We build feed axes for machine tools and handling robots, and have our motors made under contract.
We need a synchronous AC servo motor of 1.5 kW with built-in position feedback.

1. Output: 4.7 N m at 3,000 rpm, 6 N m at standstill, 18 N m peak, and 7,200 rpm at most.
2. Supply: our inverter has a 600 V DC link and gives 5 A continuously and 15 A briefly. The axis has its own brake.
3. Mounting: 126 mm square flange, spigot Ø110 j6 x 3.5 mm, four Ø9 holes on Ø130 on the diagonals, bolted from behind.
4. Shaft end: plain, Ø24 k6 x 50 mm, with an M8 centre thread.
5. Shaft load: 900 N across the middle of the shaft end and up to 300 N along it. Bearings should last 15,000 hours at 3,000 rpm.
6. Room: 175 mm behind the mounting face, 120 mm above the shaft axis, 140 mm wide as delivered. Cable outlets may swing past that width.
7. Mass: 8 kg at most.
8. Surroundings: 40 °C air, coolant splash, IP65, no fan.
9. Cables: our M23 power plugs and RJ45 data plugs (24 V and two data pairs), including the sealed-hood kind. Each outlet must turn through at least half a turn by hand and stay put.
10. Feedback: shaft angle and winding temperature. The data side must be safely separated from the winding to IEC 61800-5-1. The feedback electronics must be replaceable with the motor on the machine.
11. Volume: 20,000 a year. This is a middle-priced industrial product: cost matters, but after bearing life and sealing.
12. The maker builds small electric motors. Dedicated tooling is acceptable, but a longer motor in the same frame should reuse most of it. Final assembly is by hand with ordinary keys.

## Design

**What the shaft and the supply demand**

1. **Load cases.** Three cases size the motor: 6 N m held at standstill for heat, 18 N m for strength, and 900 N at mid shaft end for the bearings. At 7,200 rpm the bearings, the seal and the magnets' hold decide.

**Torque inside a 126 mm square**

2. **Active size.** The stator stack is Ø112 x 50 mm with a Ø70 bore. At standstill the gap carries 6 / (2π x 0.035² x 0.05) = 15,600 Pa, moderate for a motor without a fan. A 40 mm stack would save 10 mm, but needs 25% more current in every slot. The body ends 17 mm inside the length limit without that.

3. **Winding.** Twelve teeth each carry their own coil, facing eight poles. A winding spread over several teeth has crossing coil ends, which take length and make no torque. Each coil has 63 turns of 0.8 mm wire, with four in series per phase. With an estimated 0.79 mWb per pole and a winding factor of 0.84, torque per ampere is 2.12 x 4 x 252 x 0.84 x 0.00079 = 1.4 N m. Standstill then takes 4.3 A and peak 12.9 A, before saturation.

4. **Rotor.** Sixteen crowned NdFeB magnets lie in two rows, offset by 7.5° to smooth the torque. A 0.3 mm glass bandage holds them. At 7,200 rpm its tension is 0.186 kg x 0.032 m x 754² / 2π = 540 N, or 33 MPa over 0.3 x 54 mm. The gap outside it is 0.7 mm.

**Keeping that gap even across four housings**

5. **Body.** A die-cast flange and front housing, an extruded stator housing and a die-cast rear shield are stacked along the shaft. A single casting for front and stator housing would be 74 mm deep. At 1.5° draft it loses 1.9 mm a side to boring, and each motor length needs a new die. An extrusion is simply sawn longer.

6. **Centring.** Each joint centres on a round fit: Ø106.96 in Ø107, Ø109.97 in Ø110, and the rear shield's Ø112.04 seat over the stack itself, which stands 4 mm out of its housing. Two dowels only set the angle.

7. **Torque path.** The stack is bonded into its housing, which also carries heat. 18 N m shears the bond by 18,000 / (56 x π x 112 x 43) = 0.02 MPa. Eight M5 screws hold the flange to the front housing, and four M5 x 75 tie screws clamp the stator housing between its neighbours. At 5 kN each and friction of 0.15 they hold 4 x 5,000 x 0.15 x 0.0625 = 188 N m.

8. **Corners.** The body's corners are hollowed, so a key reaches the mounting bolts from behind. This leaves 4 mm of wall outside the stack.

**900 N on the shaft end**

9. **Front bearing.** The bearing centres are 85.7 mm apart and the load acts 133 mm from the rear one, so the front takes 900 x 133 / 85.7 = 1,400 N. A single-row 6205 (14 kN) would last about 5,600 hours. The double-row 3205-2Z (22 kN) lasts (22,000 / 1,400)³ million turns, or 21,500 hours at 3,000 rpm. A Ø62 bearing would reach the hub screws' 31 mm radius, so the hub would have to grow. A tapped steel plate pulls the Ø52 outer ring against its shoulder and so locates the rotor.

10. **Rear bearing.** A 6204 takes the 500 N reaction. Its outer ring slides against a 90 N wave spring, which absorbs the shaft's expansion.

11. **Shaft.** C45, Ø25 under the front bearing. Bending there is 900 x 47.3 / 1,534 mm³ = 28 MPa, and 18 N m twists the Ø24 end by 7 MPa.

12. **Speed.** The front bearing is bought for 9,000 rpm or more, and its steel shields do not touch the ring. The FKM shaft seal runs on a hardened Ø30 sleeve at π x 0.030 x 120 = 11.3 m/s.

**Feedback beside a hot winding**

13. **Sensor.** An optical encoder puts electronics beside the hot winding. A resolver has none of its own, so it goes inside, behind the rear bearing, and the electronics that read it go into a module on top. Three cleats clamp the resolver after it is turned to its electrical zero.

14. **Separation.** A Pt1000 with reinforced insulation lies on a coil end. Its lead and the module's plug in at the resolver, under the rear cover. The module is therefore changed closed, with the motor in place.

**Outlets that turn and stay tight**

15. **Power.** A bought M23 angled connector turns through 225°. Three 1.3 mm² leads run to it from crimped splices, with slack loops for crimping and turning. Earth has its own screw. Flutes in the connector's head let a 2.5 mm key down to its fixing screws.

16. **Data.** The module turns through 236° on a hollow neck. A tolerance ring holds it with about 2 N m, and a set screw in a groove only retains it. The RJ45 socket is potted into a collar with catches for a sealed hood.

17. **Sealing.** O-rings close the flange, cover, connector and neck. A moulded frame closes the module. Sealant closes both faces of the stator housing.

**Making**

- Flange, front housing, rear shield, cover and the module's foot, base and housing: A380, die-cast. Volume pays for the dies; bearing seats, pilots and threads are machined afterwards.
- Stator housing: 6063-T6, extruded, sawn and bored.
- Laminations, balance rings, bearing plate and cleats: stamped.
- End insulators: moulded PPS-GF40. Slot liners: die-cut PET film. Slot wedges: sawn profile.
- Shaft and sleeve: turned and ground; the sleeve is hardened.
- Module seal and port cap: moulded in FKM and TPE.
- Bought: bearings, shaft seal, O-rings, resolver, connector, magnets, spring and screws.

**Assembly**

1. Stack, insulate, wind and impregnate the stator; bond on its housing.
2. Press the balance rings and core on the shaft, glue the magnets, wind the bandage and balance.
3. Fit the rear bearing and circlip, then the bearing plate, front bearing and sleeve. Add the flange, hub screws and shaft seal.
4. Join rear shield, stator and front housing with the tie screws. Crimp and fit the connector.
5. Lay in the wave spring, lower the rotor on a guide against the magnets' pull, and tighten eight flange screws.
6. Fit and zero the resolver. Add the foot and the tested module, plug in both leads and close the cover.

**Check against the brief**

- Torque and current: to be tested; the estimate is 4.3 A at standstill and 12.9 A at peak.
- 7,200 rpm: missed until the drive is protected, and then to be tested. The bearing limit needs the supplier's confirmation. At about 85 V per 1,000 rpm the 600 V link is used up near 5,000 rpm, so the drive must weaken the field above that. If it trips at 7,200 rpm, 85 x 7.2 x √2 = 865 V reaches the link and can burst its capacitors. A device at the drive must then short the three phases, with a current the magnets can bear. That current has to be worked out from the winding's inductance, and the device agreed with the buyer.
- Flange and shaft end: met. An ordinary turning cut would leave the spigot's tolerance a micron wider each way than j6, so a fine cut with a diamond tool finishes it to +13/-9 µm.
- Shaft load: met by the shaft: even tripled for its relief groove and the bearing's press fit, 28 MPa makes 84 MPa, against about 250 MPa for C45 in reversed bending; the flange around the bearing is to be tested.
- Bearing life: met for rolling fatigue under 900 N, at 18,700 hours with the spring's 90 N counted. Missed if the full 300 N pulls all the time: 1,400 + 0.78 x 390 = 1,700 N gives 12,000 hours. The hub and its steel plate must grow to take a single-row 6305 (Ø62 x 17 mm, 23.4 kN), where 0.56 x 1,400 + 1.94 x 390 = 1,540 N gives 19,500 hours. The wider plate's distance from the coil ends has to be checked. The grease's life isn't shown: the bearings' temperature has to be measured, and the suppliers asked whether the grease lasts 15,000 hours at it.
- Room: met as delivered, with 157.5 mm behind the face, 106 mm above the axis and 126 mm of width. Not yet shown with the module turned to the rear: its swivel stands at 121 mm and its cap's corner 53.7 mm from that, which makes 174.7 mm before tolerances. Those of the housings, the module and the cap must be added up; if they come to more than 0.3 mm, the cap must be made shorter. A module 8 mm longer would reach 182 mm. This length leaves the board 930 mm² a side, and whether the electronics fit on it has to be worked out. Turned sideways, the module reaches 73 mm from the axis.
- Mass: met, 7.1 kg.
- IP65: to be tested.
- 40 °C without a fan: missed by the module's plugs, and otherwise to be tested. On a poor mount, near the winding's trip point, these 105 °C plugs are estimated 3 to 5 K over their limit, and a little more in a case this short. An NBR seal would be over its limit too, so the module's is FKM. The plugs and sockets must be 125 °C grades, and whether their size suits the board, the port and the resolver has to be worked out.
- Outlets: half a turn met, each with the other out of its way; holding force to be tested.
- Plugs: M23 and RJ45 met; the sealed hood's fit is to be tested.
- Data: 24 V and two pairs are met. The protocol is not laid down here, so the buyer must name it before the board's circuit is drawn; reading by the drive is then to be tested.
- Shaft angle and winding temperature: to be tested.
- Separation: to be tested. Module change on the machine: met.
- Reuse for a longer motor: met for castings, lamination dies and extrusion; the shaft, tie screws, magnets, liners and wedges change.
- Hand assembly with ordinary keys: met for the screws and the resolver's nut; the rotor needs its guide. A slotted nut would need its own socket, so the resolver has a hexagon nut M17 x 1, 24 mm across flats.
- 20,000 a year: the tooling suits it. Cost: not costed; parts, tooling and assembly time are still to be priced.

The model that follows doesn't have the larger front bearing, the 125 °C plugs or the board's circuit yet. We can't release the motor until these and the protection against 865 V are settled.

design.py (build123d, millimetres) builds the pieces and their assembly, and ends with product, the parts list, where each made piece names the folder of its shop programs. Its other words: bodies: what moves as one, the first standing still; joins: how the copies of a body hold; joints: a tree, each at 0 in the pose drawn; holds_by: the pair that keeps a setting, or hand, or load; stops: copies that meet at the end of a range; cables: drawn only; order: each copy with the way it comes from, and how far; show: about six seconds of the product at work; stands: false if it is held, hung or bolted down; mounted: what a wall, door or bench holds; part_of: the larger machine; in_place: wound, tied or threaded where it sits; yearly: how many are made in a year; spec: the ratings, loads, sizes and flows of such a product; drives: what moves each axis; tolerances: datums, sizes and fits that matter, by piece. Part 1 of 3:

FILE: design.py
"""Synchronous AC servo motor, 1.5 kW, shaft height 63, with resolver and sensor module.

The shaft points to -y. A station is a distance behind the flange face. Angles about the shaft
are counted from +x toward +z, as seen from the shaft end.
"""
import functools
import math

from build123d import *


# ---- Frame
AXIS_HEIGHT = 63
HALF = 63  # half the width over the flats
FLANK = 39.5  # where the hollowed corners begin
LOBE_R, HOLLOW_R = 6, 10
SEAM = 0.5  # chamfer of the castings where they meet the stator housing
STOCK = 0.5  # on faces that are machined after casting
DRAFT_OUT, DRAFT_IN = 1.5, 3
DRILL_POINT, NOSE_R = 140, 0.4
REAM_STOCK, REAM_SHORT, LEAD_IN, SMALL_LEAD_IN = 0.2, 0.6, 0.5, 0.3
THREADS = {2.5: (0.45, 2.05), 3: (0.5, 2.5), 4: (0.7, 3.3), 5: (0.8, 4.2), 8: (1.25, 6.8)}  # pitch, tap drill
CLEARANCE = {2.5: 2.9, 3: 3.4, 4: 4.5, 5: 5.5}

# ---- Stations
HOUSING_Y = 18
BODY_Y, BODY_L = 42, 50  # the stator housing
SHIELD_Y = BODY_Y + BODY_L
SHOULDER_L, STACK_L = 4, 50  # the stack stops on a shoulder in its housing, and stands out behind to centre the rear shield
STACK_Y = BODY_Y + SHOULDER_L
STACK_END = STACK_Y + STACK_L

# ---- Front flange: IEC 60072, spigot 110 j6, four holes 9 on 130
PLATE_T = 9
PLATE_KNEE, PLATE_TIP = 31.3, 56.6  # the curved sides, as corners that are rounded off
PLATE_SIDE_R, PLATE_TIP_R = 130, 15
BLOCK_EDGE_R = 3
SPIGOT_D, SPIGOT_H = 110, 3.5
MOUNT_PCD, MOUNT_D, MOUNT_SINK_D = 130, 9, 11.5
RELIEF_R = 8.5  # room for the heads of the mounting bolts
PANEL_HALF, PANEL_DEPTH, PANEL_END = 19.5, 1.2, 29.3
RECESS_R, RECESS_Y = 52.2, 8.5
HUB_R, HUB_Y = 41.5, 2.5
COLLAR_R, COLLAR_Y = 26, 0.5
FLANGE_WALL, CORED_HOLE, CORED_LEAD = 3.5, 3.9, 3.8
FLANGE_SCREW_A, FLANGE_SCREW_B = (62.5, 31), (60.5, 69)  # radius, angle
FLANGE_SINK_D, FLANGE_SINK_Y = 9.8, 4
HUB_SCREW_R, HUB_SINK_D, HUB_SINK_Y = 31, 10, 10
HUB_SEAL = (5.2, 9, 1)  # DIN 7603, under the hub screws' heads
REGISTER_D, REGISTER_Y = 107, 12.8
SEAL_D, SEAL_OD, SEAL_W, SEAL_Y = 30, 47, 7, 7.7  # DIN 3760
SEAL_LIP_D = 44

# ---- Bearings: bore, outside, width, outside of the inner ring, ball, rows
FRONT_BEARING, FRONT_BEARING_Y = (25, 52, 20.6, 34.4, 7.1, 2), 12  # 3205-2Z, behind the shaft seal
REAR_BEARING, REAR_BEARING_Y = (20, 47, 14, 28.6, 7.9, 1), 101  # 6204
FRONT_BEARING_GAP, REAR_BEARING_GAP = 0.3, 0.05  # from the inner ring to the front one's steel shields and the rear one's seals
RETAINER_Y = FRONT_BEARING_Y + FRONT_BEARING[2]
RETAINER_D, RETAINER_BORE, RETAINER_T = 70, 44, 5
FRONT_BOSS_R, FRONT_BOSS_Y = 30.5, RETAINER_Y - 0.3  # short of the plate, so that it clamps the narrowest ring
WAVE_OD, WAVE_ID, WAVE_T, WAVE_H, WAVE_FREE = 46.6, 39.2, 0.6, 2.2, 3.9  # heights fitted and free
WAVE_PRESS = 0.2  # drawn so far into its seat
CIRCLIP_T, CIRCLIP_GROOVE_D, CIRCLIP_GROOVE_W = 1.2, 19, 1.3  # DIN 471

# ---- Front housing, from its front face
HOUSING_L = BODY_Y - HOUSING_Y
HOUSING_INSET = 0.5  # draft of the outside
PILOT_D, PILOT_L, PILOT_BORE_R = 106.96, 5, 50
REAR_PILOT_D, REAR_PILOT_L = 109.97, 3.5  # it centres the stator housing
CORD, GLAND_DEPTH, GLAND_W = 1.5, 1.15, 2.1  # all O-rings and their grooves
PILOT_RING_D, COVER_RING_D, NECK_RING_D = 104, 80, 11.5  # stock O-rings
PILOT_GLAND_Y = -2.3
HOUSING_ROOM_R, HOUSING_BAY, HOUSING_BAY_HALF, LOBE_START = 53.3, 58, 15.5, 26
RELIEF_END = 21
TIE = (62.5, 59)  # radius, angle
TIE_POCKET_R, TIE_SEAT = 6, 13

# ---- Stator housing: an extrusion, bored for the stack, which is bonded in. Both end faces leave 3 or more for the sealant
HOUSING_BORE, SHOULDER_BORE, EXTRUDED_BORE, TIE_CHANNEL_D = 112.06, 110, 108.5, 6
DOWEL, DOWEL_D, DOWEL_L, DOWEL_OUT = FLANGE_SCREW_A, 4, 10, 4  # one in each joint, which only clocks it

# ---- Stator: 12 teeth. Slot sizes run along the slot's middle, coil sizes along the tooth's
SHEET = 0.5
SHEETS = round(STACK_L / SHEET)  # both stacks are made up to length within 0.25, with a sheet more or less
TEETH, TOOTH_ANGLE, TOOTH_HALF = 12, 15, 4.7
STACK_D, BORE_D, STACK_NOTCH_D = 112, 70, 3
SLOT_MOUTH, SLOT_NECK, SLOT_START, SLOT_FLOOR, SLOT_R = 1.5, 36.3, 37.5, 50.5, 1
LINER_T, LIP_R = 0.25, 0.5  # its lips line the tooth tips up to the slot's mouth
WEDGE_TIP, WEDGE_ROOT, WEDGE_PLAY, BLADE_T = 38.3, 39, 0.1, 1.6  # its head laps the lips, its blade parts the slot's two phases
INSULATOR_T, SADDLE_T, INSULATOR_H = 3, 4.2, 11.5
INSULATOR_BORE_R, RIM_IN_R, RIM_OUT_R = 35.4, 51.2, 52.5
GUARD_FROM, GUARD_TO, GUARD_H = 35.7, 37.4, 9  # the fence on each tooth that keeps the wire out of the bore
TURNS, WIRE_D, NEEDLE_LANE = 63, 0.8, 2.4  # 1.3 ohm a phase; copper fills 40% of the lined slot
COIL_FROM, COIL_TO, COIL_END, COIL_END_DEPTH, COIL_BEND_R = 38.4, 48.7, 49.8, 2.6, 1.2
LINE_COILS, SENSOR_COIL, STAR_COIL, SPLICE_R = (1, 2, 3), 4, 10, 46

# ---- Rotor: 8 poles in two rows
POLES, SKEW = 8, 7.5
CORE_R, CORE_BORE = 30.5, 29.94
RIB_W, RIB_H = 1.8, 0.9
LIGHTENING_R, LIGHTENING_D = 22, 8
MAGNET_T, MAGNET_EDGE, MAGNET_ARC, MAGNET_L = 3.5, 1.4, 41, 24.5  # the gap between the rows takes up the stack's tolerance
ROTOR_R = CORE_R + MAGNET_T
BANDAGE_T, BALANCE_D = 0.3, 2 * ROTOR_R
BALANCE_T, BALANCE_HOLES, BALANCE_HOLE_R, BALANCE_HOLE_D = 2, 16, 27.5, 4

# ---- Shaft: end to DIN 748, 24 k6 x 50, centre hole DIN 332 M8
END_D, END_L, END_CHAMFER = 24, 50, 1
CENTRE_D, CENTRE_CLEAR, CENTRE_DEPTH, CENTRE_THREAD = 12.2, 8.4, 6, 19
FIT_K = 0.01  # middle of k5 and k6
COLLAR_D, CORE_SEAT_D, REAR_SHOULDER_D = 32, 30, 26
UNDERCUT_W, UNDERCUT = 2, 0.2
TAIL_D, TAIL_END, TAIL_THREAD, TAIL_PITCH, TAIL_CHAMFER = 16.98, 153.5, 9, 1, 0.8  # M17 x 1
TAIL_CENTRE_D, TAIL_PILOT_D, TAIL_PILOT_DEPTH = 6.7, 3.15, 7  # DIN 332 A
SLEEVE_BORE, SLEEVE_L = 24.98, FRONT_BEARING_Y

# ---- Resolver, size 21
RESOLVER_Y, RESOLVER_L = 121, 26
RESOLVER_D, RESOLVER_FLANGE, RESOLVER_BODY_D, RESOLVER_GAP_D, RESOLVER_BORE = 52, 5, 48, 32, 17
RESOLVER_SOCKET_R, RESOLVER_SOCKET_ANGLE, SENSOR_SOCKET_ANGLE = 19.5, 20, 230  # on its rear face
CLEAT_R, CLEAT_ANGLE, CLEAT_T = 30.3, 90, 3
BRIDGE_R, BRIDGE_SIZE, BRIDGE_DEPTH = 27.6, (20, 12), 0.3  # a relief: each cleat bears only with its heel and its nose
CLEAT_NOSE, CLEAT_HEEL, CLEAT_HALF = 6, 5.5, 5.5

# ---- Rear shield, from its front face
SHIELD_L, SHIELD_HALF, SHIELD_FLANK, SHIELD_EDGE_R = 34, 59.8, 38.9, 3.5
SHIELD_PANEL_Y, SHIELD_PANEL_DEPTH = 5, 0.6
SHIELD_WALL, SHIELD_ROOM_R, SHIELD_BAY, TOP_BAY = 3.5, 55.3, 57.5, 55.8
STACK_SEAT_D, STACK_SEAT_L = 112.04, 5  # it fits over the end of the stack, and never bottoms on it
REAR_HUB_R, REAR_HUB_Y, REAR_WEB_D = 28, 8, 39
REAR_SEAT_D = 47.01  # the outer ring slides
REAR_SEAT_END = REAR_BEARING_Y + REAR_BEARING[2] + WAVE_H - SHIELD_Y
RESOLVER_SEAT_D, RESOLVER_SEAT_Y, CLEAT_FACE_R = RESOLVER_D + 0.04, RESOLVER_Y - SHIELD_Y, 36.8  # the resolver's seat
CUP_IN_R, CUP_OUT_R, CUP_END = 38, 42.8, 60
COVER_SCREW, COVER_LUG_R = (46, 75), 3.6
EARTH, EARTH_Y, EARTH_HEADING = (COVER_SCREW[0], COVER_SCREW[1] - 90), 26.5, 75  # in line with a lug of the cup
LEAD_WINDOW = [(-29.5, 21.5, 2), (-22.7, 21.5, 2), (-16.5, 27, 10), (-9, 31, 2)]  # its lower edge; it opens the neck's hole to the cup
POWER_PAD_X, POWER_PAD_END = (-0.5, 27), 27
MODULE_PAD_X, MODULE_PAD_Y = (-33.5, -5.5), (15, 43.5)
REAR_POCKET, REAR_POCKET_D = (61, 59), 6.5
PAD_HOLE_DEPTH = 10  # for the leads, through the wall
PAD_THREAD, PAD_RUN_OUT = 4.3, 2  # blind, as they lie outside the O-rings; the run-out in pitches
COVER_T, COVER_WALL, COVER_H, COVER_LIP = 3, 2.2, 5.5, 2

# ---- Power connector, M23 x 1 angled receptacle; heights from its foot
POWER_X, POWER_Y, POWER_Z = 13, 106, 63.5
POWER_FOOT, POWER_SCREW_PITCH, POWER_LEDGE, POWER_NECK_H = 26, 20, 4.5, 13.5
POWER_HOLE_D, POWER_RING_D = 15, 18
POWER_AXIS_H, POWER_REACH, ELBOW_FRONT, ELBOW_BACK, ELBOW_R = 26, 42, 23, 13, 12.9
FLUTE_X, FLUTE_R, FLUTE_Z = 12, 4, 20.5  # a flute in each flank lets a 2.5 key down to the foot's screws
LID_Y, LID_Z = 7, 18.5  # seam of the elbow's back
PIN_R, PIN_D, PIN_ANGLES, PIN_TAIL = 5.8, 2, (0, 72, 144), 13
POWER_RANGE = (-45, 180)

# ---- Sensor module; x runs from its swivel toward the port, heights from its underside
MODULE_X, MODULE_Y, MODULE_Z, MODULE_HEADING = -19.5, 121, 67.5, 234
MODULE_RANGE = (-194, 42)
FOOT_SIDE, FOOT_H, FOOT_LEDGE, FOOT_SCREW_PITCH = 23, 5.5, 2.7, 16.4
FOOT_BORE, FOOT_PILOT_D, FOOT_PILOT_L = 15.05, 17.56, 3  # the neck's O-ring passes this bore without touching
FOOT_SEAT_D, FOOT_SEAT_L = 17.6, 3.3
NECK_D, NECK_STEP_L, NECK_END_D, NECK_L, NECK_BORE, NECK_SEAT_D = 14.98, 8.5, 13.9, 13, 8, 14
DOG_Z, DOG_GROOVE_D, DOG_PLAY = -2.5, 12.4, 0.15  # the set screw only keeps the module from being pulled out
BAND_Z, BAND_W, BAND_T, BAND_WAVES, BAND_GROOVE_D, BAND_PRESS = -6.2, 3, 0.2, 16, 13.5, 0.1  # the tolerance ring that holds the swivel
NECK_GLAND_Z = -10.7
BOX_BACK, BOX_FRONT, BOX_HALF, BOX_H, BOX_R = -14.5, 38, 14.5, 37, 2  # turned to the rear, it stays within 175 of the flange face
BOX_WALL, BOX_CUT = 2.5, 9
BASE_T, STEP_T, LUG_END, LUG_TOP = 3.8, 5.9, 43.3, 11.5
LUG_SCREW, BACK_SCREW = (40.5, 10.4), (-11.2, 11.2)
LUG_SEAT, BACK_SEAT = 2.6, 2.2
SEAL_GROOVE, SEAL_GROOVE_DEPTH, FRAME_SEAL, FRAME_SEAL_H = (-0.2, 1.2), 1.2, (0.05, 0.95), 1.5
TONGUE_W, TONGUE_H = 1.5, 1.5
PORT_Z, PORT_HALF, PORT_END = 23, 10.9, 49.3
# The hood of an IP67 RJ45 plug seals on the collar's smooth end, and its latches hook behind two catches under the cap's ribs
CATCH_FROM, CATCH_TO, CATCH_RAMP, CATCH_HALF, CATCH_H, NOTCH_W = 41, 45, 2.6, 12.5, 3.4, 2.5
CAP_HALF, CAP_T, CAP_GAP, CAP_GRIP = 12.7, 2.3, 0.3, 0.25
CAP_LOW, CAP_HIGH, CAP_RIB_HALF, CAP_RIB_H = 14.5, 16, 14.7, 6.2
BOARD_Z, BOARD_T, BOARD_MARGIN = 14.6, 1.6, 0.9
BOARD_HOLES, BOARD_HOLE_D, POST_D = [(13, -7.8), (3, 7.8)], 2.7, 5
BOARD_RESTS = [(32.3, -8.8), (32.3, 8.8)]
JACK_FRONT, JACK_SIZE, JACK_R, JACK_RISE = 47.8, (15.8, 16.2, 13.5), 0.9, 1.9  # RJ45 to IEC 60603-7: depth, width, height
JACK_PLAY, JACK_STOP = (0.05, 0.45), (2.5, 10, 6)  # a side, at both ends of its pocket; the rib behind it
SOCKET_X, DATA_SOCKET_X = 0.5, 25.5
LEAD_WAYS, WAY_PITCH, SOCKET_T, SOCKET_H, PLUG_T, PLUG_H, PLUG_OUT = 9, 1.25, 4.2, 4, 2.8, 5.6, 2.6  # JST GH
RATING_PLATE, RATING_PLATE_R, RATING_PLATE_AT = (39, 28, 0.2), 1.5, (-1.5, 63)


# ---------------------------------------------------------------- helpers

def lean(length, degrees):
    return length * math.tan(math.radians(degrees))


def polar(radius, degrees):
    return radius * math.cos(math.radians(degrees)), radius * math.sin(math.radians(degrees))


def pattern(radius, first, count):
    return [polar(radius, first + 360 / count * k) for k in range(count)]


def turned(corners, degrees):
    c, s = polar(1, degrees)
    return [(x * c - y * s, x * s + y * c, *rest) for x, y, *rest in corners]


def fourfold(corners):
    return [c for k in range(4) for c in turned(corners, 90 * k)]


def mirrored(corners):
    """The corners given, then their mirror images in the x axis."""
    return [*corners, *[(x, -y, *rest) for x, y, *rest in corners[::-1]]]


def square_pattern(pitch, x=0, y=0):
    return [(x + i * pitch / 2, y + j * pitch / 2) for i, j in ((1, 1), (-1, 1), (-1, -1), (1, -1))]


def outline(corners):
    """A sketch through corners (x, y) or (x, y, radius)."""
    anticlockwise = sum(a[0] * b[1] - b[0] * a[1] for a, b in zip(corners, [*corners[1:], corners[0]])) > 0
    with BuildSketch() as sketch:
        Polygon(*[c[:2] for c in corners[::1 if anticlockwise else -1]], align=None)
        for x, y, *radius in corners:
            if radius and radius[0]:
                fillet(sketch.vertices().sort_by_distance((x, y, 0))[0], radius[0])
    return sketch.sketch


def oblong(x0, x1, y0, y1, radius=0):
    return outline([(x0, y0, radius), (x1, y0, radius), (x1, y1, radius), (x0, y1, radius)])


def centred(width, height, radius=0):
    return oblong(-width / 2, width / 2, -height / 2, height / 2, radius)


def across(y):
    """The plane across the shaft at y. It faces the shaft end, and its sketches are drawn in x and z."""
    return Plane.XZ.offset(-y)


def level(z):
    return Plane.XY.offset(z)


def facing_front(points, y):
    return Locations(*[Plane((x, y, z), x_dir=(1, 0, 0), z_dir=(0, -1, 0)) for x, z in points])


def facing_rear(points, y):
    return Locations(*[Plane((x, y, z), x_dir=(1, 0, 0), z_dir=(0, 1, 0)) for x, z in points])


def facing_up(points, z):
    return Locations(*[(x, y, z) for x, y in points])


def facing_down(points, z):
    return Locations(*[Plane((x, y, z), x_dir=(1, 0, 0), z_dir=(0, 0, -1)) for x, y in points])


def spun(corners):
    """A body of revolution about z, from corners (radius, z)."""
    with BuildPart() as body:
        revolve(Plane.XZ * outline(corners), Axis.Z)
    return body.part


def peg(d, height, draft, radius=0):
    """A drafted boss that stands on z = 0, or, with a negative height, a core pin that goes down from it."""
    return spun([(0, 0), (d / 2, 0), (d / 2 - lean(abs(height), draft), height, radius), (0, height)])


def boss(d, height, draft, radius):
    """A drafted boss, d across at its top, that blends into the face z = 0."""
    root = d / 2 + lean(height, draft)
    return spun([(0, -0.1), (root + radius, -0.1), (root + radius, 0), (root, 0, radius), (d / 2, height), (0, height)])


def drafted(sketch, height, draft, radius=0):
    """The sketch, extruded up or down from z = 0, narrowing by the draft, its far edges rounded."""
    with BuildPart() as body:
        extrude(sketch, abs(height), taper=draft)
        if radius:
            fillet(body.faces().sort_by(Axis.Z)[-1].edges(), radius)
        if height < 0:
            mirror(about=Plane.XY, mode=Mode.REPLACE)
    return body.part


def core_pin(d, depth):
    """A cored lead for a drill, or a pocket that takes the metal out of a thick place."""
    return peg(d, -depth, 2.5, d / 5)


def point_length(d):
    return d / 2 / math.tan(math.radians(DRILL_POINT / 2))


def drill_depth(size, thread, run_out=3):
    return thread + run_out * THREADS[size][0]


def blind_hole(d, depth):
    return spun([(0, 0), (d / 2, 0), (d / 2, -depth), (0, -depth - point_length(d))])


def dowel_hole(d, depth):
    """Reamed to that depth, in a hole that is drilled a little deeper."""
    drill, drilled = DOWEL_D - REAM_STOCK, depth + REAM_SHORT
    return spun([(0, 0), (d / 2 + SMALL_LEAD_IN, 0), (d / 2, -SMALL_LEAD_IN), (d / 2, -depth), (drill / 2, -depth), (drill / 2, -drilled),
                 (0, -drilled - point_length(drill))])


def slip_hole(d, depth):
    return spun([(0, 0), (d / 2 + SMALL_LEAD_IN, 0), (d / 2, -SMALL_LEAD_IN), (d / 2, -depth), (0, -depth - point_length(d))])


def tapped_hole(size, thread, run_out=3):
    core, depth = THREADS[size][1], drill_depth(size, thread, run_out)
    return spun([(0, 0), (size / 2, 0), (size / 2, -thread), (core / 2, -thread), (core / 2, -depth), (0, -depth - point_length(core))])


def ring(bore, outside, width, edge=0):
    r, big = bore / 2, outside / 2
    if not edge:
        return spun([(r, 0), (big, 0), (big, width), (r, width)])
    return spun([(r + edge, 0), (big - edge, 0), (big, edge), (big, width - edge), (big - edge, width), (r + edge, width), (r, width - edge),
                 (r, edge)])


def body_corners(half=HALF, flank=FLANK):
    """The body's section: a square with hollowed corners."""
    less = FLANK - flank
    return fourfold([(half, flank, LOBE_R - less), (flank, flank, HOLLOW_R + less), (flank, half, LOBE_R - less)])


def body_section(inset=0):
    return outline(body_corners(HALF - inset, FLANK - inset))


MOUNT_HOLES = pattern(MOUNT_PCD / 2, 45, 4)
FLANGE_SCREWS = pattern(*FLANGE_SCREW_A, 4) + pattern(*FLANGE_SCREW_B, 4)
HUB_SCREWS = pattern(HUB_SCREW_R, 0, 4)
TIE_SCREWS = pattern(*TIE, 4)
STACK_NOTCHES = pattern(STACK_D / 2, TOOTH_ANGLE, 3)  # they line the sheets up on the stacking mandrel
DOWELS, PLAIN_LOBES = pattern(*DOWEL, 4)[:1], pattern(*DOWEL, 4)[1:]
CLEAT_SCREWS = pattern(CLEAT_R, CLEAT_ANGLE, 3)
COVER_SCREWS = pattern(*COVER_SCREW, 4)
POWER_SCREWS = square_pattern(POWER_SCREW_PITCH, POWER_X, POWER_Y - SHIELD_Y)
FOOT_SCREWS = square_pattern(FOOT_SCREW_PITCH, MODULE_X, MODULE_Y - SHIELD_Y)
LUG_SCREWS, BACK_SCREWS = mirrored([LUG_SCREW]), mirrored([BACK_SCREW])
FLANGE_THREAD, TIE_THREAD, COVER_THREAD, CLEAT_THREAD, EARTH_THREAD, POST_THREAD, BACK_THREAD = 12.5, 15, 8, 7.5, 7.5, 5.5, 7.5
DOWEL_SLIP, DOWEL_PRESS = (DOWEL_D + 0.3, DOWEL_OUT + 1.5), (DOWEL_D - 0.02, DOWEL_L - DOWEL_OUT + 1)  # diameter, depth
MODULE_PAD_Z = MODULE_Z - FOOT_H


# ---------------------------------------------------------------- castings of the body

def plate_section(inset=0):
    f = 1 - inset / HALF
    quarter = [(HALF, PLATE_KNEE, PLATE_SIDE_R), (PLATE_TIP, PLATE_TIP, PLATE_TIP_R), (PLATE_KNEE, HALF, PLATE_SIDE_R)]
    return outline([(x * f, y * f, r * f) for x, y, r in fourfold(quarter)])


def flange_block_section(inset=0):
    """Behind the plate: lobes that follow its curved sides, less the bolt reliefs and the side panels."""
    flank, panel = FLANK - inset, HALF - PANEL_DEPTH - inset
    with BuildSketch() as section:
        add(plate_section(inset))
        with PolarLocations(0, 4):
            add(oblong(flank, 2 * HALF, flank, 2 * HALF, HOLLOW_R), mode=Mode.SUBTRACT)
        fillet(section.vertices().filter_by(lambda v: min(abs(v.X), abs(v.Y)) > flank - 0.01 and max(abs(v.X), abs(v.Y)) > PLATE_TIP), BLOCK_EDGE_R)
        with Locations(*MOUNT_HOLES):
            Circle(RELIEF_R + inset, mode=Mode.SUBTRACT)
        with PolarLocations(0, 2):
            add(outline(mirrored([(panel + 4, PANEL_HALF - PANEL_DEPTH + 4), (panel, PANEL_HALF - PANEL_DEPTH)])), mode=Mode.SUBTRACT)
    return section.sketch


def flange_pocket():  # between the register and a flat
    with BuildSketch() as section:
        add(oblong(-LOBE_START, HOUSING_BAY_HALF, FLANK, HALF - 3.8))
        Circle(REGISTER_D / 2 + 2.2, mode=Mode.SUBTRACT)
        fillet(section.vertices(), 1.5)
    return section.sketch


@functools.cache
def front_flange_casting():
    front, back, boss_end = -SPIGOT_H - STOCK, HOUSING_Y + STOCK, FRONT_BOSS_Y + STOCK
    web, floor = HUB_Y + FLANGE_WALL, RECESS_Y + 3
    with BuildPart() as casting:
        loft([across(-STOCK) * plate_section(lean(PLATE_T + STOCK, DRAFT_OUT)), across(PLATE_T) * plate_section()], ruled=True)
        loft([across(PLATE_T) * flange_block_section(), across(back) * flange_block_section(lean(back - PLATE_T, DRAFT_OUT))], ruled=True)
        with facing_front([(0, 0)], -STOCK):
            add(boss(SPIGOT_D + 2 * STOCK, SPIGOT_H, DRAFT_IN, 0.6))
        # ring recess, hub face and the collar round the seal
        revolve(outline([(0, front), (RECESS_R, front), (RECESS_R - lean(RECESS_Y - front, DRAFT_IN), RECESS_Y, 1.5),
                         (HUB_R + lean(RECESS_Y - HUB_Y, 2 * DRAFT_IN), RECESS_Y, 1.5), (HUB_R, HUB_Y, 0.6),
                         (COLLAR_R + 0.2, HUB_Y, 0.8), (COLLAR_R, COLLAR_Y - STOCK), (0, COLLAR_Y - STOCK)]), Axis.Y, mode=Mode.SUBTRACT)
        # the inside follows the recess
        room = REGISTER_D / 2 - STOCK
        revolve(outline([(0, back), (room, back), (room - lean(back - floor, DRAFT_IN), floor, 0.6), (HUB_R - FLANGE_WALL + 0.6, floor, 2),
                         (HUB_R - FLANGE_WALL, web, 1.5), (FRONT_BOSS_R + lean(boss_end - web, 2.5), web, 1.5),
                         (FRONT_BOSS_R + lean(boss_end - back, 2.5), back)]), Axis.Y, mode=Mode.SUBTRACT)
        with facing_rear([(0, 0)], web):
            add(peg(2 * (FRONT_BOSS_R + lean(boss_end - web, 2.5)), boss_end - web, 2.5))
        with facing_rear(HUB_SCREWS, web - 1):
            add(spun([(0, 0), (8.2, 0), (7.8, HUB_SINK_Y + 3 - web + 1, 1), (5.4, HUB_SINK_Y + 4 - web + 1, 1), (4.8, boss_end - web + 1),
                      (0, boss_end - web + 1)]))
        seal, lip, seat = SEAL_OD / 2 - STOCK, SEAL_LIP_D / 2 - STOCK, FRONT_BEARING[1] / 2 - STOCK
        revolve(outline([(0, COLLAR_Y - STOCK), (seal + 0.2, COLLAR_Y - STOCK), (seal - 0.2, SEAL_Y - STOCK, 0.8), (lip, SEAL_Y - STOCK),
                         (lip + 0.1, FRONT_BEARING_Y + STOCK), (seat - 0.3, FRONT_BEARING_Y + STOCK, 0.8), (seat + 0.3, boss_end),
                         (0, boss_end)]), Axis.Y, mode=Mode.SUBTRACT)
        with facing_front(HUB_SCREWS, COLLAR_Y - STOCK):
            add(peg(HUB_SINK_D + 0.9, COLLAR_Y - HUB_SINK_Y, DRAFT_IN, 0.5), mode=Mode.SUBTRACT)
        # cored screw holes, and pockets behind the lobes and the flats
        for screws, start, end in ((FLANGE_SCREWS, -STOCK, back), (HUB_SCREWS, HUB_SINK_Y - STOCK, boss_end)):
            waist = max(PLATE_T, start)
            with facing_rear(screws, waist):
                add(spun([(0, start - waist - 1), (CORED_HOLE / 2 + lean(waist - start + 1, 2), start - waist - 1), (CORED_HOLE / 2, 0),
                          (CORED_HOLE / 2 + lean(end - waist, 1.7), end - waist), (0, end - waist)]), mode=Mode.SUBTRACT)
        with facing_front(pattern(*FLANGE_SCREW_A, 4), -STOCK):
            add(peg(FLANGE_SINK_D - 0.5, 0.3 - FLANGE_SINK_Y - STOCK, DRAFT_IN, 0.5), mode=Mode.SUBTRACT)
        with facing_front(MOUNT_HOLES, -STOCK):
            add(peg(MOUNT_D - 0.6, -PLATE_T - STOCK, DRAFT_IN), mode=Mode.SUBTRACT)
        for points, d in ((pattern(60.5, 58, 4), 9), (pattern(57.4, 35.8, 4), 4.4)):
            with facing_rear(points, back):
                add(core_pin(d, back - FLANGE_WALL - 1), mode=Mode.SUBTRACT)
        with Locations(across(back)), PolarLocations(0, 4):
            add(drafted(flange_pocket(), back - 6, 2.5, 0.6), mode=Mode.SUBTRACT)
    return casting.part


def bore_profile(d, mouth, floor, lead_in, wider):
    """Corners (radius, station) of a turned bore: lead-in, wall and the corner at its floor."""
    return [(d / 2 + wider, mouth), (d / 2, mouth + math.copysign(lead_in, floor - mouth)), (d / 2, floor, NOSE_R)]


SPIGOT_PROFILE = [(SPIGOT_D / 2 - 0.5, -SPIGOT_H), (SPIGOT_D / 2, 0.5 - SPIGOT_H), (SPIGOT_D / 2, 0, NOSE_R)]
SEAL_PROFILE = bore_profile(SEAL_OD, COLLAR_Y, SEAL_Y, 0.8, 0.4)
REGISTER_PROFILE = bore_profile(REGISTER_D, HOUSING_Y, REGISTER_Y, 1, 0.4)
FRONT_SEAT_PROFILE = bore_profile(FRONT_BEARING[1], FRONT_BOSS_Y, FRONT_BEARING_Y, 0.5, 0.5)


@functools.cache
def make_front_flange():
    far, front, lip = 2 * HALF, -SPIGOT_H - 1, SEAL_LIP_D / 2
    with BuildPart() as flange:
        add(front_flange_casting())
        # turned from the front: face, spigot, collar and seal bore
        revolve(outline([(far, front), (far, 0), *SPIGOT_PROFILE[::-1], (HUB_R, -SPIGOT_H), (HUB_R, COLLAR_Y), *SEAL_PROFILE, (0, SEAL_Y),
                         (0, front)]), Axis.Y, mode=Mode.SUBTRACT)
        # turned from the rear: joint face, register, boss face and bearing seat
        revolve(outline([(far, HOUSING_Y), *REGISTER_PROFILE, (HUB_R, REGISTER_Y), (HUB_R, FRONT_BOSS_Y), *FRONT_SEAT_PROFILE, (lip, FRONT_BEARING_Y),
                         (lip, 0), (0, 0), (0, FRONT_BOSS_Y + 1), (far, FRONT_BOSS_Y + 1)]), Axis.Y, mode=Mode.SUBTRACT)
        with facing_front(MOUNT_HOLES, 0):
            CounterSinkHole(MOUNT_D / 2, MOUNT_SINK_D / 2, PLATE_T + 1, 90)
        with facing_front(FLANGE_SCREWS, 0):
            CounterBoreHole(CLEARANCE[5] / 2, FLANGE_SINK_D / 2, FLANGE_SINK_Y, HOUSING_Y + 1)
        with facing_front(HUB_SCREWS, HUB_SINK_Y - 2 * STOCK):
            CounterBoreHole(CLEARANCE[5] / 2, FLANGE_SINK_D / 2, 2 * STOCK, FRONT_BOSS_Y)
    return flange.part


def bayed_room(radius, bays):
    """A round room with flat bays (x0, x1, y0, y1) that thin the walls behind the flats."""
    with BuildSketch() as section:
        Circle(radius)
        for bay in bays:
            add(oblong(*bay))
        fillet(section.vertices().filter_by(lambda v: math.hypot(v.X, v.Y) > radius + 0.1), 2.2)
    return section.sketch


@functools.cache
def front_housing_casting():
    parting, back, tip, tail = HOUSING_L - SEAM, HOUSING_L + STOCK, -PILOT_L - STOCK, HOUSING_L + REAR_PILOT_L + STOCK
    tie_x, tie_z = polar(*TIE)
    with BuildPart() as casting:
        loft([across(-STOCK) * body_section(HOUSING_INSET), across(parting) * body_section(), across(back) * body_section(SEAM + STOCK)], ruled=True)
        with facing_front(MOUNT_HOLES, -STOCK):
            add(peg(2 * (RELIEF_R + lean(RELIEF_END, DRAFT_OUT)), -RELIEF_END - STOCK, DRAFT_OUT, 0.8), mode=Mode.SUBTRACT)
        pocket = oblong(tie_x - TIE_POCKET_R - 0.6, HALF, tie_z - TIE_POCKET_R - 0.6, HALF + 15, TIE_POCKET_R)
        with Locations(across(-STOCK)), PolarLocations(0, 4):
            add(drafted(pocket, -TIE_SEAT - STOCK, 2, 0.6), mode=Mode.SUBTRACT)
        low = HALF - HOUSING_INSET - PANEL_DEPTH
        panel = outline(mirrored([(low + 4, PANEL_HALF + 4 - PANEL_DEPTH), (low, PANEL_HALF - PANEL_DEPTH)]))
        with Locations(across(-STOCK)), PolarLocations(0, 2):
            add(drafted(panel, HOUSING_Y - PANEL_END - STOCK, DRAFT_OUT), mode=Mode.SUBTRACT)
        with facing_front([(0, 0)], -STOCK):
            add(boss(PILOT_D + 2 * STOCK, PILOT_L, DRAFT_OUT, 0.6))
        with facing_rear([(0, 0)], back):
            add(boss(REAR_PILOT_D + 2 * STOCK, REAR_PILOT_L, DRAFT_IN, 0.6))
        # room for the front coil ends
        wide = HOUSING_ROOM_R - lean(tail - 8, 2)
        revolve(outline([(0, tip), (PILOT_BORE_R, tip), (PILOT_BORE_R + lean(3 - tip, DRAFT_IN), 3, 2), (wide, 8, 2), (HOUSING_ROOM_R, tail),
                         (0, tail)]), Axis.Y, mode=Mode.SUBTRACT)
        bay = oblong(PILOT_BORE_R - 10, HOUSING_BAY, -HOUSING_BAY_HALF, LOBE_START, 3)
        with Locations(across(tail)), PolarLocations(0, 4):
            add(drafted(bay, tail - 4, 2.5, 1.2), mode=Mode.SUBTRACT)
        # cored leads and pockets in the lobes
        with facing_front(FLANGE_SCREWS, -STOCK):
            add(core_pin(CORED_LEAD, FLANGE_THREAD + 1), mode=Mode.SUBTRACT)
        for points, d, depth in ((DOWELS, DOWEL_D - 0.6, 6), (PLAIN_LOBES, 7, 6.5), (pattern(*FLANGE_SCREW_B, 4), 5, 6.5),
                                 (TIE_SCREWS, CLEARANCE[5] - 0.5, 10)):
            with facing_rear(points, back):
                add(core_pin(d, depth), mode=Mode.SUBTRACT)
    return casting.part


PILOT_PROFILE = [(PILOT_D / 2 - 0.4, -PILOT_L), (PILOT_D / 2, 0.8 - PILOT_L), (PILOT_D / 2, 0, NOSE_R)]
REAR_PILOT_END = HOUSING_L + REAR_PILOT_L
REAR_PILOT_PROFILE = [(REAR_PILOT_D / 2 - 0.4, REAR_PILOT_END), (REAR_PILOT_D / 2, REAR_PILOT_END - 0.6), (REAR_PILOT_D / 2, HOUSING_L, NOSE_R)]
PILOT_GLAND = (REGISTER_D - 2 * GLAND_DEPTH, PILOT_GLAND_Y - GLAND_W / 2, PILOT_GLAND_Y + GLAND_W / 2)  # floor diameter, from, to


def groove_section(d, start, end):
    return oblong(d / 2, d / 2 + 2, start, end)


@functools.cache
def make_front_housing():
    far = 2 * HALF
    with BuildPart() as housing:
        add(front_housing_casting())
        # both pilots and joint faces, and the O-ring's groove
        revolve(outline([(0, -PILOT_L), *PILOT_PROFILE, (far, 0), (far, -PILOT_L - 1), (0, -PILOT_L - 1)]), Axis.Y, mode=Mode.SUBTRACT)
        revolve(groove_section(*PILOT_GLAND), Axis.Y, mode=Mode.SUBTRACT)
        revolve(outline([(0, REAR_PILOT_END), *REAR_PILOT_PROFILE, (far, HOUSING_L), (far, REAR_PILOT_END + 1), (0, REAR_PILOT_END + 1)]), Axis.Y,
                mode=Mode.SUBTRACT)
        with facing_front(FLANGE_SCREWS, 0):
            add(tapped_hole(5, FLANGE_THREAD), mode=Mode.SUBTRACT)
        with facing_front(TIE_SCREWS, TIE_SEAT):
            Hole(CLEARANCE[5] / 2, HOUSING_L - TIE_SEAT + 1)
        with facing_rear(DOWELS, HOUSING_L):
            add(slip_hole(*DOWEL_SLIP), mode=Mode.SUBTRACT)
    return housing.part


# From the rear: lead-in, bore, a relief for the stack's edge, and the shoulder
HOUSING_BORE_PROFILE = [(HOUSING_BORE / 2 + SMALL_LEAD_IN, BODY_L), (HOUSING_BORE / 2, BODY_L - 0.6), (HOUSING_BORE / 2, SHOULDER_L + 2.5),
                        (HOUSING_BORE / 2 + NOSE_R, SHOULDER_L + 1), (HOUSING_BORE / 2 + NOSE_R, SHOULDER_L, NOSE_R), (SHOULDER_BORE / 2, SHOULDER_L)]


@functools.cache
def make_stator_housing():
    with BuildPart() as housing:
        with BuildSketch(across(0)):
            add(body_section())
            with Locations(*TIE_SCREWS):
                Circle(TIE_CHANNEL_D / 2, mode=Mode.SUBTRACT)
        extrude(amount=-BODY_L)
        # bore, register and dowel holes
        revolve(outline([(0, BODY_L), *HOUSING_BORE_PROFILE, (SHOULDER_BORE / 2, LEAD_IN), (SHOULDER_BORE / 2 + LEAD_IN, 0), (0, 0)]), Axis.Y,
                mode=Mode.SUBTRACT)
        for face in (facing_front(DOWELS, 0), facing_rear(DOWELS, BODY_L)):
            with face:
                add(dowel_hole(*DOWEL_PRESS), mode=Mode.SUBTRACT)
    return housing.part


def pad(x0, x1, y0, y1, z0, z1):
    """A drafted block on the rear shield that rises from z0 to z1, and narrows toward y1."""
    less = lean(y1 - y0, 1)
    with BuildPart() as block:
        loft([across(y0) * oblong(x0 - less, x1 + less, z0, z1 + less, 0.8), across(y1) * oblong(x0, x1, z0, z1, 0.8)], ruled=True)
    return block.part


def lead_pocket():
    """Under the module's pad, through the shield's floor and the wall of the cup."""
    floor = SHIELD_L - SHIELD_WALL
    ceiling = TOP_BAY - lean(floor + STOCK, 2.2) - 0.9
    section = outline([*LEAD_WINDOW, (LEAD_WINDOW[-1][0], ceiling, 2), (LEAD_WINDOW[0][0], ceiling, 2)])
    return across(floor) * drafted(section, floor - MODULE_PAD_Y[1] + 3, DRAFT_IN, 0.8)


@functools.cache
def rear_shield_casting():
    floor, rim = SHIELD_L - SHIELD_WALL, CUP_END + STOCK
    taper = math.degrees(math.atan((HALF - SHIELD_HALF) / (SHIELD_L - SEAM)))
    with BuildPart() as casting:
        loft([across(SEAM) * body_section(), across(SHIELD_L) * outline(body_corners(SHIELD_HALF, SHIELD_FLANK))], ruled=True)
        fillet(casting.faces().sort_by(Axis.Y)[-1].edges(), SHIELD_EDGE_R)
        loft([across(-STOCK) * body_section(SEAM + STOCK), across(SEAM) * body_section()], ruled=True)
        # label panels in both sides
        near, deep = HALF - lean(SHIELD_PANEL_Y - SEAM, taper), SHIELD_HALF - SHIELD_PANEL_DEPTH
        for k in range(2):
            loft([across(y) * (Rot(0, 0, 180 * k) * outline(mirrored([(x + 4, PANEL_HALF + 4), (x, PANEL_HALF)])))
                  for y, x in ((SHIELD_PANEL_Y, near + 0.05), (SHIELD_L, deep))], ruled=True, mode=Mode.SUBTRACT)
        # resolver cup with its four screw lugs
        with facing_rear([(0, 0)], SHIELD_L):
            add(boss(2 * CUP_OUT_R, rim - SHIELD_L, 1, 1.5))
        with facing_rear(COVER_SCREWS, SHIELD_L):
            add(peg(2 * (COVER_LUG_R + 0.4 + lean(rim - SHIELD_L, 1)), rim - SHIELD_L, 1))
        add(pad(*POWER_PAD_X, SEAM, POWER_PAD_END, TOP_BAY - 4, POWER_Z + STOCK))
        add(pad(*MODULE_PAD_X, SEAM, MODULE_PAD_Y[1], 20, MODULE_PAD_Z + 0.2))
        # room for the rear coil ends and the leads
        left, right = MODULE_PAD_X[0] + 2, LOBE_START
        bays = [(left, right, 0, TOP_BAY), (-right, right, -SHIELD_BAY, 0), (0, SHIELD_BAY, -right, right), (-SHIELD_BAY, 0, -right, right)]
        add(across(-STOCK) * drafted(bayed_room(SHIELD_ROOM_R, bays), -floor - STOCK, 2.2, 0.8), mode=Mode.SUBTRACT)
        add(lead_pocket(), mode=Mode.SUBTRACT)
        # cored leads and pockets in the lobes
        for points, d, depth in ((TIE_SCREWS, CORED_LEAD, TIE_THREAD - 1), (DOWELS + PLAIN_LOBES[1:], DOWEL_D - 0.6, 6)):
            with facing_front(points, -STOCK):
                add(core_pin(d, depth), mode=Mode.SUBTRACT)
        for points, depth in ((pattern(*REAR_POCKET, 4), 13), ([polar(REAR_POCKET[0], DOWEL[1] + a) for a in (0, 180, 270)], 24)):
            with facing_rear(points, SHIELD_L):
                add(core_pin(REAR_POCKET_D, depth), mode=Mode.SUBTRACT)
        # bearing hub, its gussets, and the bosses of the cleats and the earth screw
        with facing_front([(0, 0)], floor):
            add(spun([(0, 0), (REAR_HUB_R + 2.5, 0), (REAR_HUB_R + 1, 1.5, 2), (REAR_HUB_R, floor - REAR_HUB_Y + STOCK),
                      (0, floor - REAR_HUB_Y + STOCK)]))
        for k in range(4):
            loft([across(y) * (Rot(0, 0, 90 * k) * oblong(REAR_HUB_R - 2, reach, -half, half))
                  for y, reach, half in ((floor, 51, 1.6), (floor - 9, REAR_HUB_R + 2, 1.1))], ruled=True)
        with facing_front(CLEAT_SCREWS, floor):
            add(peg(9.5, 9.5, DRAFT_IN, 1))
        with facing_front([polar(*EARTH)], floor):
            add(peg(10, floor - EARTH_Y + STOCK, DRAFT_IN))
        with facing_front([polar(*EARTH)], EARTH_Y - STOCK):
            add(core_pin(THREADS[4][1] - 0.4, EARTH_THREAD), mode=Mode.SUBTRACT)
        seat, web, socket, socket_y = REAR_SEAT_D / 2 - STOCK, REAR_WEB_D / 2, RESOLVER_D / 2 - STOCK, RESOLVER_SEAT_Y + STOCK
        revolve(outline([(0, REAR_HUB_Y - STOCK), (seat + 0.3, REAR_HUB_Y - STOCK), (seat - 0.3, REAR_SEAT_END - STOCK, 0.8),
                         (web + 0.3, REAR_SEAT_END - STOCK), (web, socket_y),
                         (socket - 0.1, socket_y, 0.8), (socket + 0.2, SHIELD_L + STOCK), (CUP_IN_R - 0.4, SHIELD_L + STOCK, 0.8),
                         (CUP_IN_R + 0.5, rim), (0, rim)]), Axis.Y, mode=Mode.SUBTRACT)
    return casting.part

@functools.cache
def make_rear_shield():
    far = 2 * HALF
    seat, socket, stack = REAR_SEAT_D / 2, RESOLVER_SEAT_D / 2, STACK_SEAT_D / 2
    with BuildPart() as shield:
        add(rear_shield_casting())
        # from the front: joint face, hub face, seats for the bearing and the stack, threads and dowel hole
        revolve(outline([(0, -1), (far, -1), (far, 0), (REAR_HUB_R + 3, 0), (REAR_HUB_R + 3, REAR_HUB_Y), (seat + LEAD_IN, REAR_HUB_Y),
                         (seat, REAR_HUB_Y + LEAD_IN), (seat, REAR_SEAT_END), (0, REAR_SEAT_END)]), Axis.Y, mode=Mode.SUBTRACT)
        revolve(outline([(REAR_HUB_R + 3, 0), (stack + SMALL_LEAD_IN, 0), (stack, SMALL_LEAD_IN), (stack, STACK_SEAT_L), (REAR_HUB_R + 3, STACK_SEAT_L)]),
                Axis.Y, mode=Mode.SUBTRACT)
        with facing_front(TIE_SCREWS, 0):
            add(tapped_hole(5, TIE_THREAD), mode=Mode.SUBTRACT)
        with facing_front(DOWELS, 0):
            add(slip_hole(*DOWEL_SLIP), mode=Mode.SUBTRACT)
        with facing_front([polar(*EARTH)], EARTH_Y):
            Cylinder(6, 1, align=(Align.CENTER, Align.CENTER, Align.MIN), mode=Mode.SUBTRACT)
            add(tapped_hole(4, EARTH_THREAD), mode=Mode.SUBTRACT)
        # from the rear: rim, cleat face, resolver seat and threads
        revolve(outline([(0, RESOLVER_SEAT_Y), (socket, RESOLVER_SEAT_Y), (socket, SHIELD_L - LEAD_IN), (socket + LEAD_IN, SHIELD_L),
                         (CLEAT_FACE_R, SHIELD_L), (CLEAT_FACE_R, CUP_END),
                         (far, CUP_END), (far, CUP_END + 1), (0, CUP_END + 1)]), Axis.Y, mode=Mode.SUBTRACT)
        with facing_rear(COVER_SCREWS, CUP_END):
            add(tapped_hole(3, COVER_THREAD), mode=Mode.SUBTRACT)
        with BuildSketch(across(SHIELD_L)), PolarLocations(BRIDGE_R, 3, CLEAT_ANGLE):
            SlotOverall(*BRIDGE_SIZE, rotation=90)
        extrude(amount=BRIDGE_DEPTH, mode=Mode.SUBTRACT)
        with facing_rear(CLEAT_SCREWS, SHIELD_L):
            add(tapped_hole(4, CLEAT_THREAD), mode=Mode.SUBTRACT)
        # from above: both pads, with their lead holes and threads
        extrude(level(POWER_Z) * oblong(POWER_PAD_X[0] - 2, POWER_PAD_X[1] + 2, -1, POWER_PAD_END + 1), 2, mode=Mode.SUBTRACT)
        extrude(level(MODULE_PAD_Z) * oblong(MODULE_PAD_X[0] - 2, MODULE_PAD_X[1] + 2, MODULE_PAD_Y[0], MODULE_PAD_Y[1] + 1), 2, mode=Mode.SUBTRACT)
        with facing_up([(POWER_X, POWER_Y - SHIELD_Y)], POWER_Z):
            Hole(POWER_HOLE_D / 2, PAD_HOLE_DEPTH)
        with facing_up([(MODULE_X, MODULE_Y - SHIELD_Y)], MODULE_PAD_Z):
            CounterSinkHole(FOOT_SEAT_D / 2, FOOT_SEAT_D / 2 + SMALL_LEAD_IN, FOOT_SEAT_L, 90)
        with facing_up([(MODULE_X, MODULE_Y - SHIELD_Y)], MODULE_PAD_Z - FOOT_SEAT_L):
            CounterSinkHole(NECK_SEAT_D / 2, NECK_SEAT_D / 2 + LEAD_IN, PAD_HOLE_DEPTH - FOOT_SEAT_L, 90)
        for screws, z in ((POWER_SCREWS, POWER_Z), (FOOT_SCREWS, MODULE_PAD_Z)):
            with facing_up(screws, z):
                add(tapped_hole(3, PAD_THREAD, PAD_RUN_OUT), mode=Mode.SUBTRACT)
    return shield.part


COVER_GLAND_R = (CUP_IN_R + 0.5 + CUP_OUT_R) / 2
COVER_R, COVER_HOLES = CUP_OUT_R + 0.4, pattern(COVER_SCREW[0], 45, 4)


def cover_section():
    with BuildSketch() as section:
        Circle(COVER_R)
        with Locations(*COVER_HOLES):
            Circle(COVER_LUG_R + 0.4)
        fillet(section.vertices().filter_by(lambda v: abs(math.hypot(v.X, v.Y) - COVER_R) < 0.01 and abs(v.Y) > 1), 1.5)
        add(oblong(CUP_OUT_R, 2 * COVER_R, -COVER_R, COVER_R), mode=Mode.SUBTRACT)  # flat for the gate
    return section.sketch


@functools.cache
def make_rear_cover():
    lip, a, b = CUP_IN_R + 0.25, COVER_GLAND_R - GLAND_W / 2, COVER_GLAND_R + GLAND_W / 2
    with BuildPart() as cover:
        extrude(cover_section(), COVER_T, taper=DRAFT_IN)
        add(spun([(0, COVER_T), (CUP_IN_R + 3.5, COVER_T), (CUP_IN_R + 2, COVER_T + 0.1, 2), (CUP_IN_R, COVER_H, 2), (0, COVER_H)]))
        add(spun([(0, 0), (lip, 0), (lip - 0.1, 0.5 - COVER_LIP), (lip - 0.5, -COVER_LIP), (0, -COVER_LIP)]))
        add(spun([(0, -COVER_LIP), (lip - 1.9, -COVER_LIP), (lip - 2.4, COVER_H - COVER_WALL, 1.5), (0, COVER_H - COVER_WALL)]), mode=Mode.SUBTRACT)
        add(spun([(a - 0.05, 0), (b + 0.05, 0), (b - 0.05, GLAND_DEPTH), (a + 0.05, GLAND_DEPTH)]), mode=Mode.SUBTRACT)
        with facing_up(COVER_HOLES, COVER_T):
            add(peg(CLEARANCE[3] + 0.4, -COVER_T, DRAFT_IN), mode=Mode.SUBTRACT)
    return cover.part


# ---------------------------------------------------------------- stator

def slot_half(radius):
    """Half the width of a slot at that distance from the axis, between its parallel-sided teeth."""
    return lean(radius, 180 / TEETH) - TOOTH_HALF / math.cos(math.pi / TEETH)


def slot_corners():
    return mirrored([(BORE_D / 2 - 3, SLOT_MOUTH, 0.5), (SLOT_NECK, SLOT_MOUTH, 0.3), (SLOT_START, slot_half(SLOT_START), 0.3),
                     (SLOT_FLOOR, slot_half(SLOT_FLOOR), SLOT_R)])


@functools.cache
def make_stator_lamination():
    with BuildPart() as lamination:
        with BuildSketch():
            Circle(STACK_D / 2)
            Circle(BORE_D / 2, mode=Mode.SUBTRACT)
            with PolarLocations(0, TEETH):
                add(outline(slot_corners()), mode=Mode.SUBTRACT)
            with Locations(*STACK_NOTCHES):
                Circle(STACK_NOTCH_D / 2, mode=Mode.SUBTRACT)
        extrude(amount=SHEET)
    return lamination.part


LINER_L, WEDGE_L = STACK_L + 2 * INSULATOR_T, STACK_L + 2 * INSULATOR_H
FLANK_ANGLE = 180 / TEETH
LIP_ANGLE = math.degrees(math.atan2(slot_half(SLOT_START) - SLOT_MOUTH, SLOT_START - SLOT_NECK))


def slot_lining(inset):
    """One side of the slot, that far inside the iron: the end of the tooth's tip, its root, and the corner at the floor."""
    tip, root = polar(inset, LIP_ANGLE - 90), polar(inset / math.cos(math.radians(LIP_ANGLE - FLANK_ANGLE) / 2), (LIP_ANGLE + FLANK_ANGLE) / 2 - 90)
    floor = SLOT_FLOOR - inset
    return [(SLOT_NECK + tip[0], SLOT_MOUTH + tip[1]), (SLOT_START + root[0], slot_half(SLOT_START) + root[1]),
            (floor, slot_half(floor) - inset / math.cos(math.radians(FLANK_ANGLE)))]


@functools.cache
def make_slot_liner():
    outer, inner = [[tip, (*root, LIP_R - inset), (*floor, SLOT_R - inset)] for inset in (0, LINER_T) for tip, root, floor in [slot_lining(inset)]]
    with BuildPart() as liner:
        extrude(outline(mirrored(outer) + mirrored(inner)[::-1]), LINER_L)
    return liner.part


def wedge_corners():
    tip, root, floor = slot_lining(LINER_T + WEDGE_PLAY)
    return mirrored([tip, root, (WEDGE_TIP, root[1]), (WEDGE_ROOT, BLADE_T / 2), (floor[0], BLADE_T / 2)])


@functools.cache
def make_slot_wedge():
    with BuildPart() as wedge:
        extrude(outline(wedge_corners()), WEDGE_L)
    return wedge.part


@functools.cache
def make_end_insulator():
    guard = outline(mirrored([(GUARD_FROM, TOOTH_HALF + 1.6), (GUARD_FROM + 0.7, TOOTH_HALF + 1.4), (GUARD_TO, TOOTH_HALF - 0.1)]))
    saddle = outline([(-TOOTH_HALF, INSULATOR_T), (TOOTH_HALF, INSULATOR_T), (TOOTH_HALF - 0.05, SADDLE_T, 1), (0.05 - TOOTH_HALF, SADDLE_T, 1)])
    rim_less = lean(INSULATOR_H - INSULATOR_T, 1)
    with BuildPart() as tooth:
        extrude(level(INSULATOR_T) * guard, GUARD_H - INSULATOR_T, taper=1)
        extrude(Plane.YZ.offset(GUARD_TO - 0.5) * saddle, RIM_IN_R + 0.3 - GUARD_TO + 0.5)
    with BuildPart() as insulator:
        with BuildSketch():
            Circle(RIM_OUT_R)
            Circle(INSULATOR_BORE_R, mode=Mode.SUBTRACT)
            with PolarLocations(0, TEETH):
                add(outline(slot_corners()), mode=Mode.SUBTRACT)
        extrude(amount=INSULATOR_T)
        add(spun([(RIM_IN_R, INSULATOR_T), (RIM_OUT_R, INSULATOR_T), (RIM_OUT_R - rim_less, INSULATOR_H), (RIM_IN_R + rim_less, INSULATOR_H)]))
        with PolarLocations(0, TEETH, TOOTH_ANGLE):
            add(tooth.part)
    return insulator.part


def coil_depth(along):
    """How thick the wire lies at that distance along the tooth, beside the needle's lane."""
    return lean(along, FLANK_ANGLE) - NEEDLE_LANE / 2 / math.cos(math.radians(FLANK_ANGLE)) - TOOTH_HALF - LINER_T


def coil_section(depth):
    x, y = TOOTH_HALF + LINER_T + depth, STACK_L / 2 + SADDLE_T + depth
    return oblong(-x, x, -y, y, COIL_BEND_R + depth)


@functools.cache
def make_coil():  # the envelope of its turns
    depths = {COIL_FROM: coil_depth(COIL_FROM), COIL_TO: coil_depth(COIL_TO), COIL_END: COIL_END_DEPTH}
    with BuildPart() as coil:
        loft([Plane.YZ.offset(along) * coil_section(depth) for along, depth in depths.items()], ruled=True)
        extrude(Plane.YZ * coil_section(0), SLOT_FLOOR, mode=Mode.SUBTRACT)
    return coil.part


SENSOR_SIZE, STAR_SIZE, SPLICE_SIZE = (14, 4, 3), (9, 4.5, 3), (9, 3.4, 3)


def sleeved(length, width, height):
    with BuildPart() as sleeve:
        extrude(Plane.YZ * oblong(-width / 2, width / 2, 0, height, height / 3), length / 2, both=True)
    return sleeve.part


def make_winding_sensor():
    return sleeved(*SENSOR_SIZE)


def make_star_point():
    return sleeved(*STAR_SIZE)


def make_lead_splice():
    return sleeved(*SPLICE_SIZE)


# ---------------------------------------------------------------- rotor

BALANCE_Y = STACK_Y - BALANCE_T
CIRCLIP_Y = REAR_BEARING_Y + REAR_BEARING[2]


def shaft_profile(grinding=0):
    """Corners (radius, y) from the tip to the tail. The seats that are ground carry that much stock."""
    end, front, rear = (END_D + FIT_K) / 2 + grinding, (FRONT_BEARING[0] + FIT_K) / 2 + grinding, (REAR_BEARING[0] + FIT_K) / 2 + grinding
    collar, core, shoulder, tail = COLLAR_D / 2, CORE_SEAT_D / 2, REAR_SHOULDER_D / 2, TAIL_D / 2
    core_end = STACK_END + BALANCE_T + 1
    return [(END_D / 2 - END_CHAMFER, -END_L), (end, -END_L + END_CHAMFER + grinding), (end, 2 * grinding), (front, 1 + 2 * grinding),
            (front, RETAINER_Y), (collar - 0.4, RETAINER_Y), (collar, RETAINER_Y + 0.4), (collar, BALANCE_Y), (core, BALANCE_Y), (core, core_end - 1),
            (core - 0.5, core_end), (shoulder, core_end),
            (shoulder, REAR_BEARING_Y), (rear, REAR_BEARING_Y), (rear, RESOLVER_Y - 0.6 - 2 * grinding), (rear - grinding - 0.3, RESOLVER_Y),
            (tail, RESOLVER_Y), (tail, TAIL_END - TAIL_CHAMFER), (tail - TAIL_CHAMFER, TAIL_END)]


# Relief grooves at the shoulders (floor diameter, from, to) and the circlip's groove
SHAFT_GROOVES = [(FRONT_BEARING[0] - 2 * UNDERCUT, RETAINER_Y - UNDERCUT_W, RETAINER_Y), (CORE_SEAT_D - 2 * UNDERCUT, BALANCE_Y, BALANCE_Y + 1.3),
                 (REAR_BEARING[0] - 2 * UNDERCUT, REAR_BEARING_Y, REAR_BEARING_Y + UNDERCUT_W),
                 (TAIL_D - 2 * UNDERCUT, RESOLVER_Y, RESOLVER_Y + UNDERCUT_W), (CIRCLIP_GROOVE_D, CIRCLIP_Y, CIRCLIP_Y + CIRCLIP_GROOVE_W)]


@functools.cache
def make_shaft():
    with BuildPart() as shaft:
        revolve(outline([(0, -END_L), *shaft_profile(), (0, TAIL_END)]), Axis.Y)
        for groove in SHAFT_GROOVES:
            revolve(groove_section(*groove), Axis.Y, mode=Mode.SUBTRACT)
        with facing_front([(0, 0)], -END_L):
            add(tapped_hole(8, CENTRE_THREAD), mode=Mode.SUBTRACT)
            add(blind_hole(CENTRE_CLEAR, CENTRE_DEPTH), mode=Mode.SUBTRACT)
            CounterSinkHole(1, CENTRE_D / 2, 1, 60)
        with facing_rear([(0, 0)], TAIL_END):
            add(blind_hole(TAIL_PILOT_D, TAIL_PILOT_DEPTH), mode=Mode.SUBTRACT)
            CounterSinkHole(1, TAIL_CENTRE_D / 2, 1, 60)
    return shaft.part


def sleeve_profiles(grinding=0):
    """Corners (radius, z) of its outside and of its bore, from the front. The long chamfer leads the seal's lip on."""
    r, big, w = SLEEVE_BORE / 2, SEAL_D / 2, SLEEVE_L
    return ([(big - 0.5, 0), (big + grinding, 1.5 + 3 * grinding), (big + grinding, w - 0.3 - grinding), (big - 0.3, w)],
            [(r + 0.3, 0), (r - grinding, 0.3 + grinding), (r - grinding, w - 0.4 - grinding), (r + 0.4, w)])


def make_seal_sleeve():
    outside, bore = sleeve_profiles()
    return spun(outside + bore[::-1])


def core_section():
    with BuildSketch() as section:
        Circle(CORE_R)
        with PolarLocations(CORE_R, POLES, 180 / POLES):
            RectangleRounded(2 * RIB_H, RIB_W, 0.3)
    return section.sketch
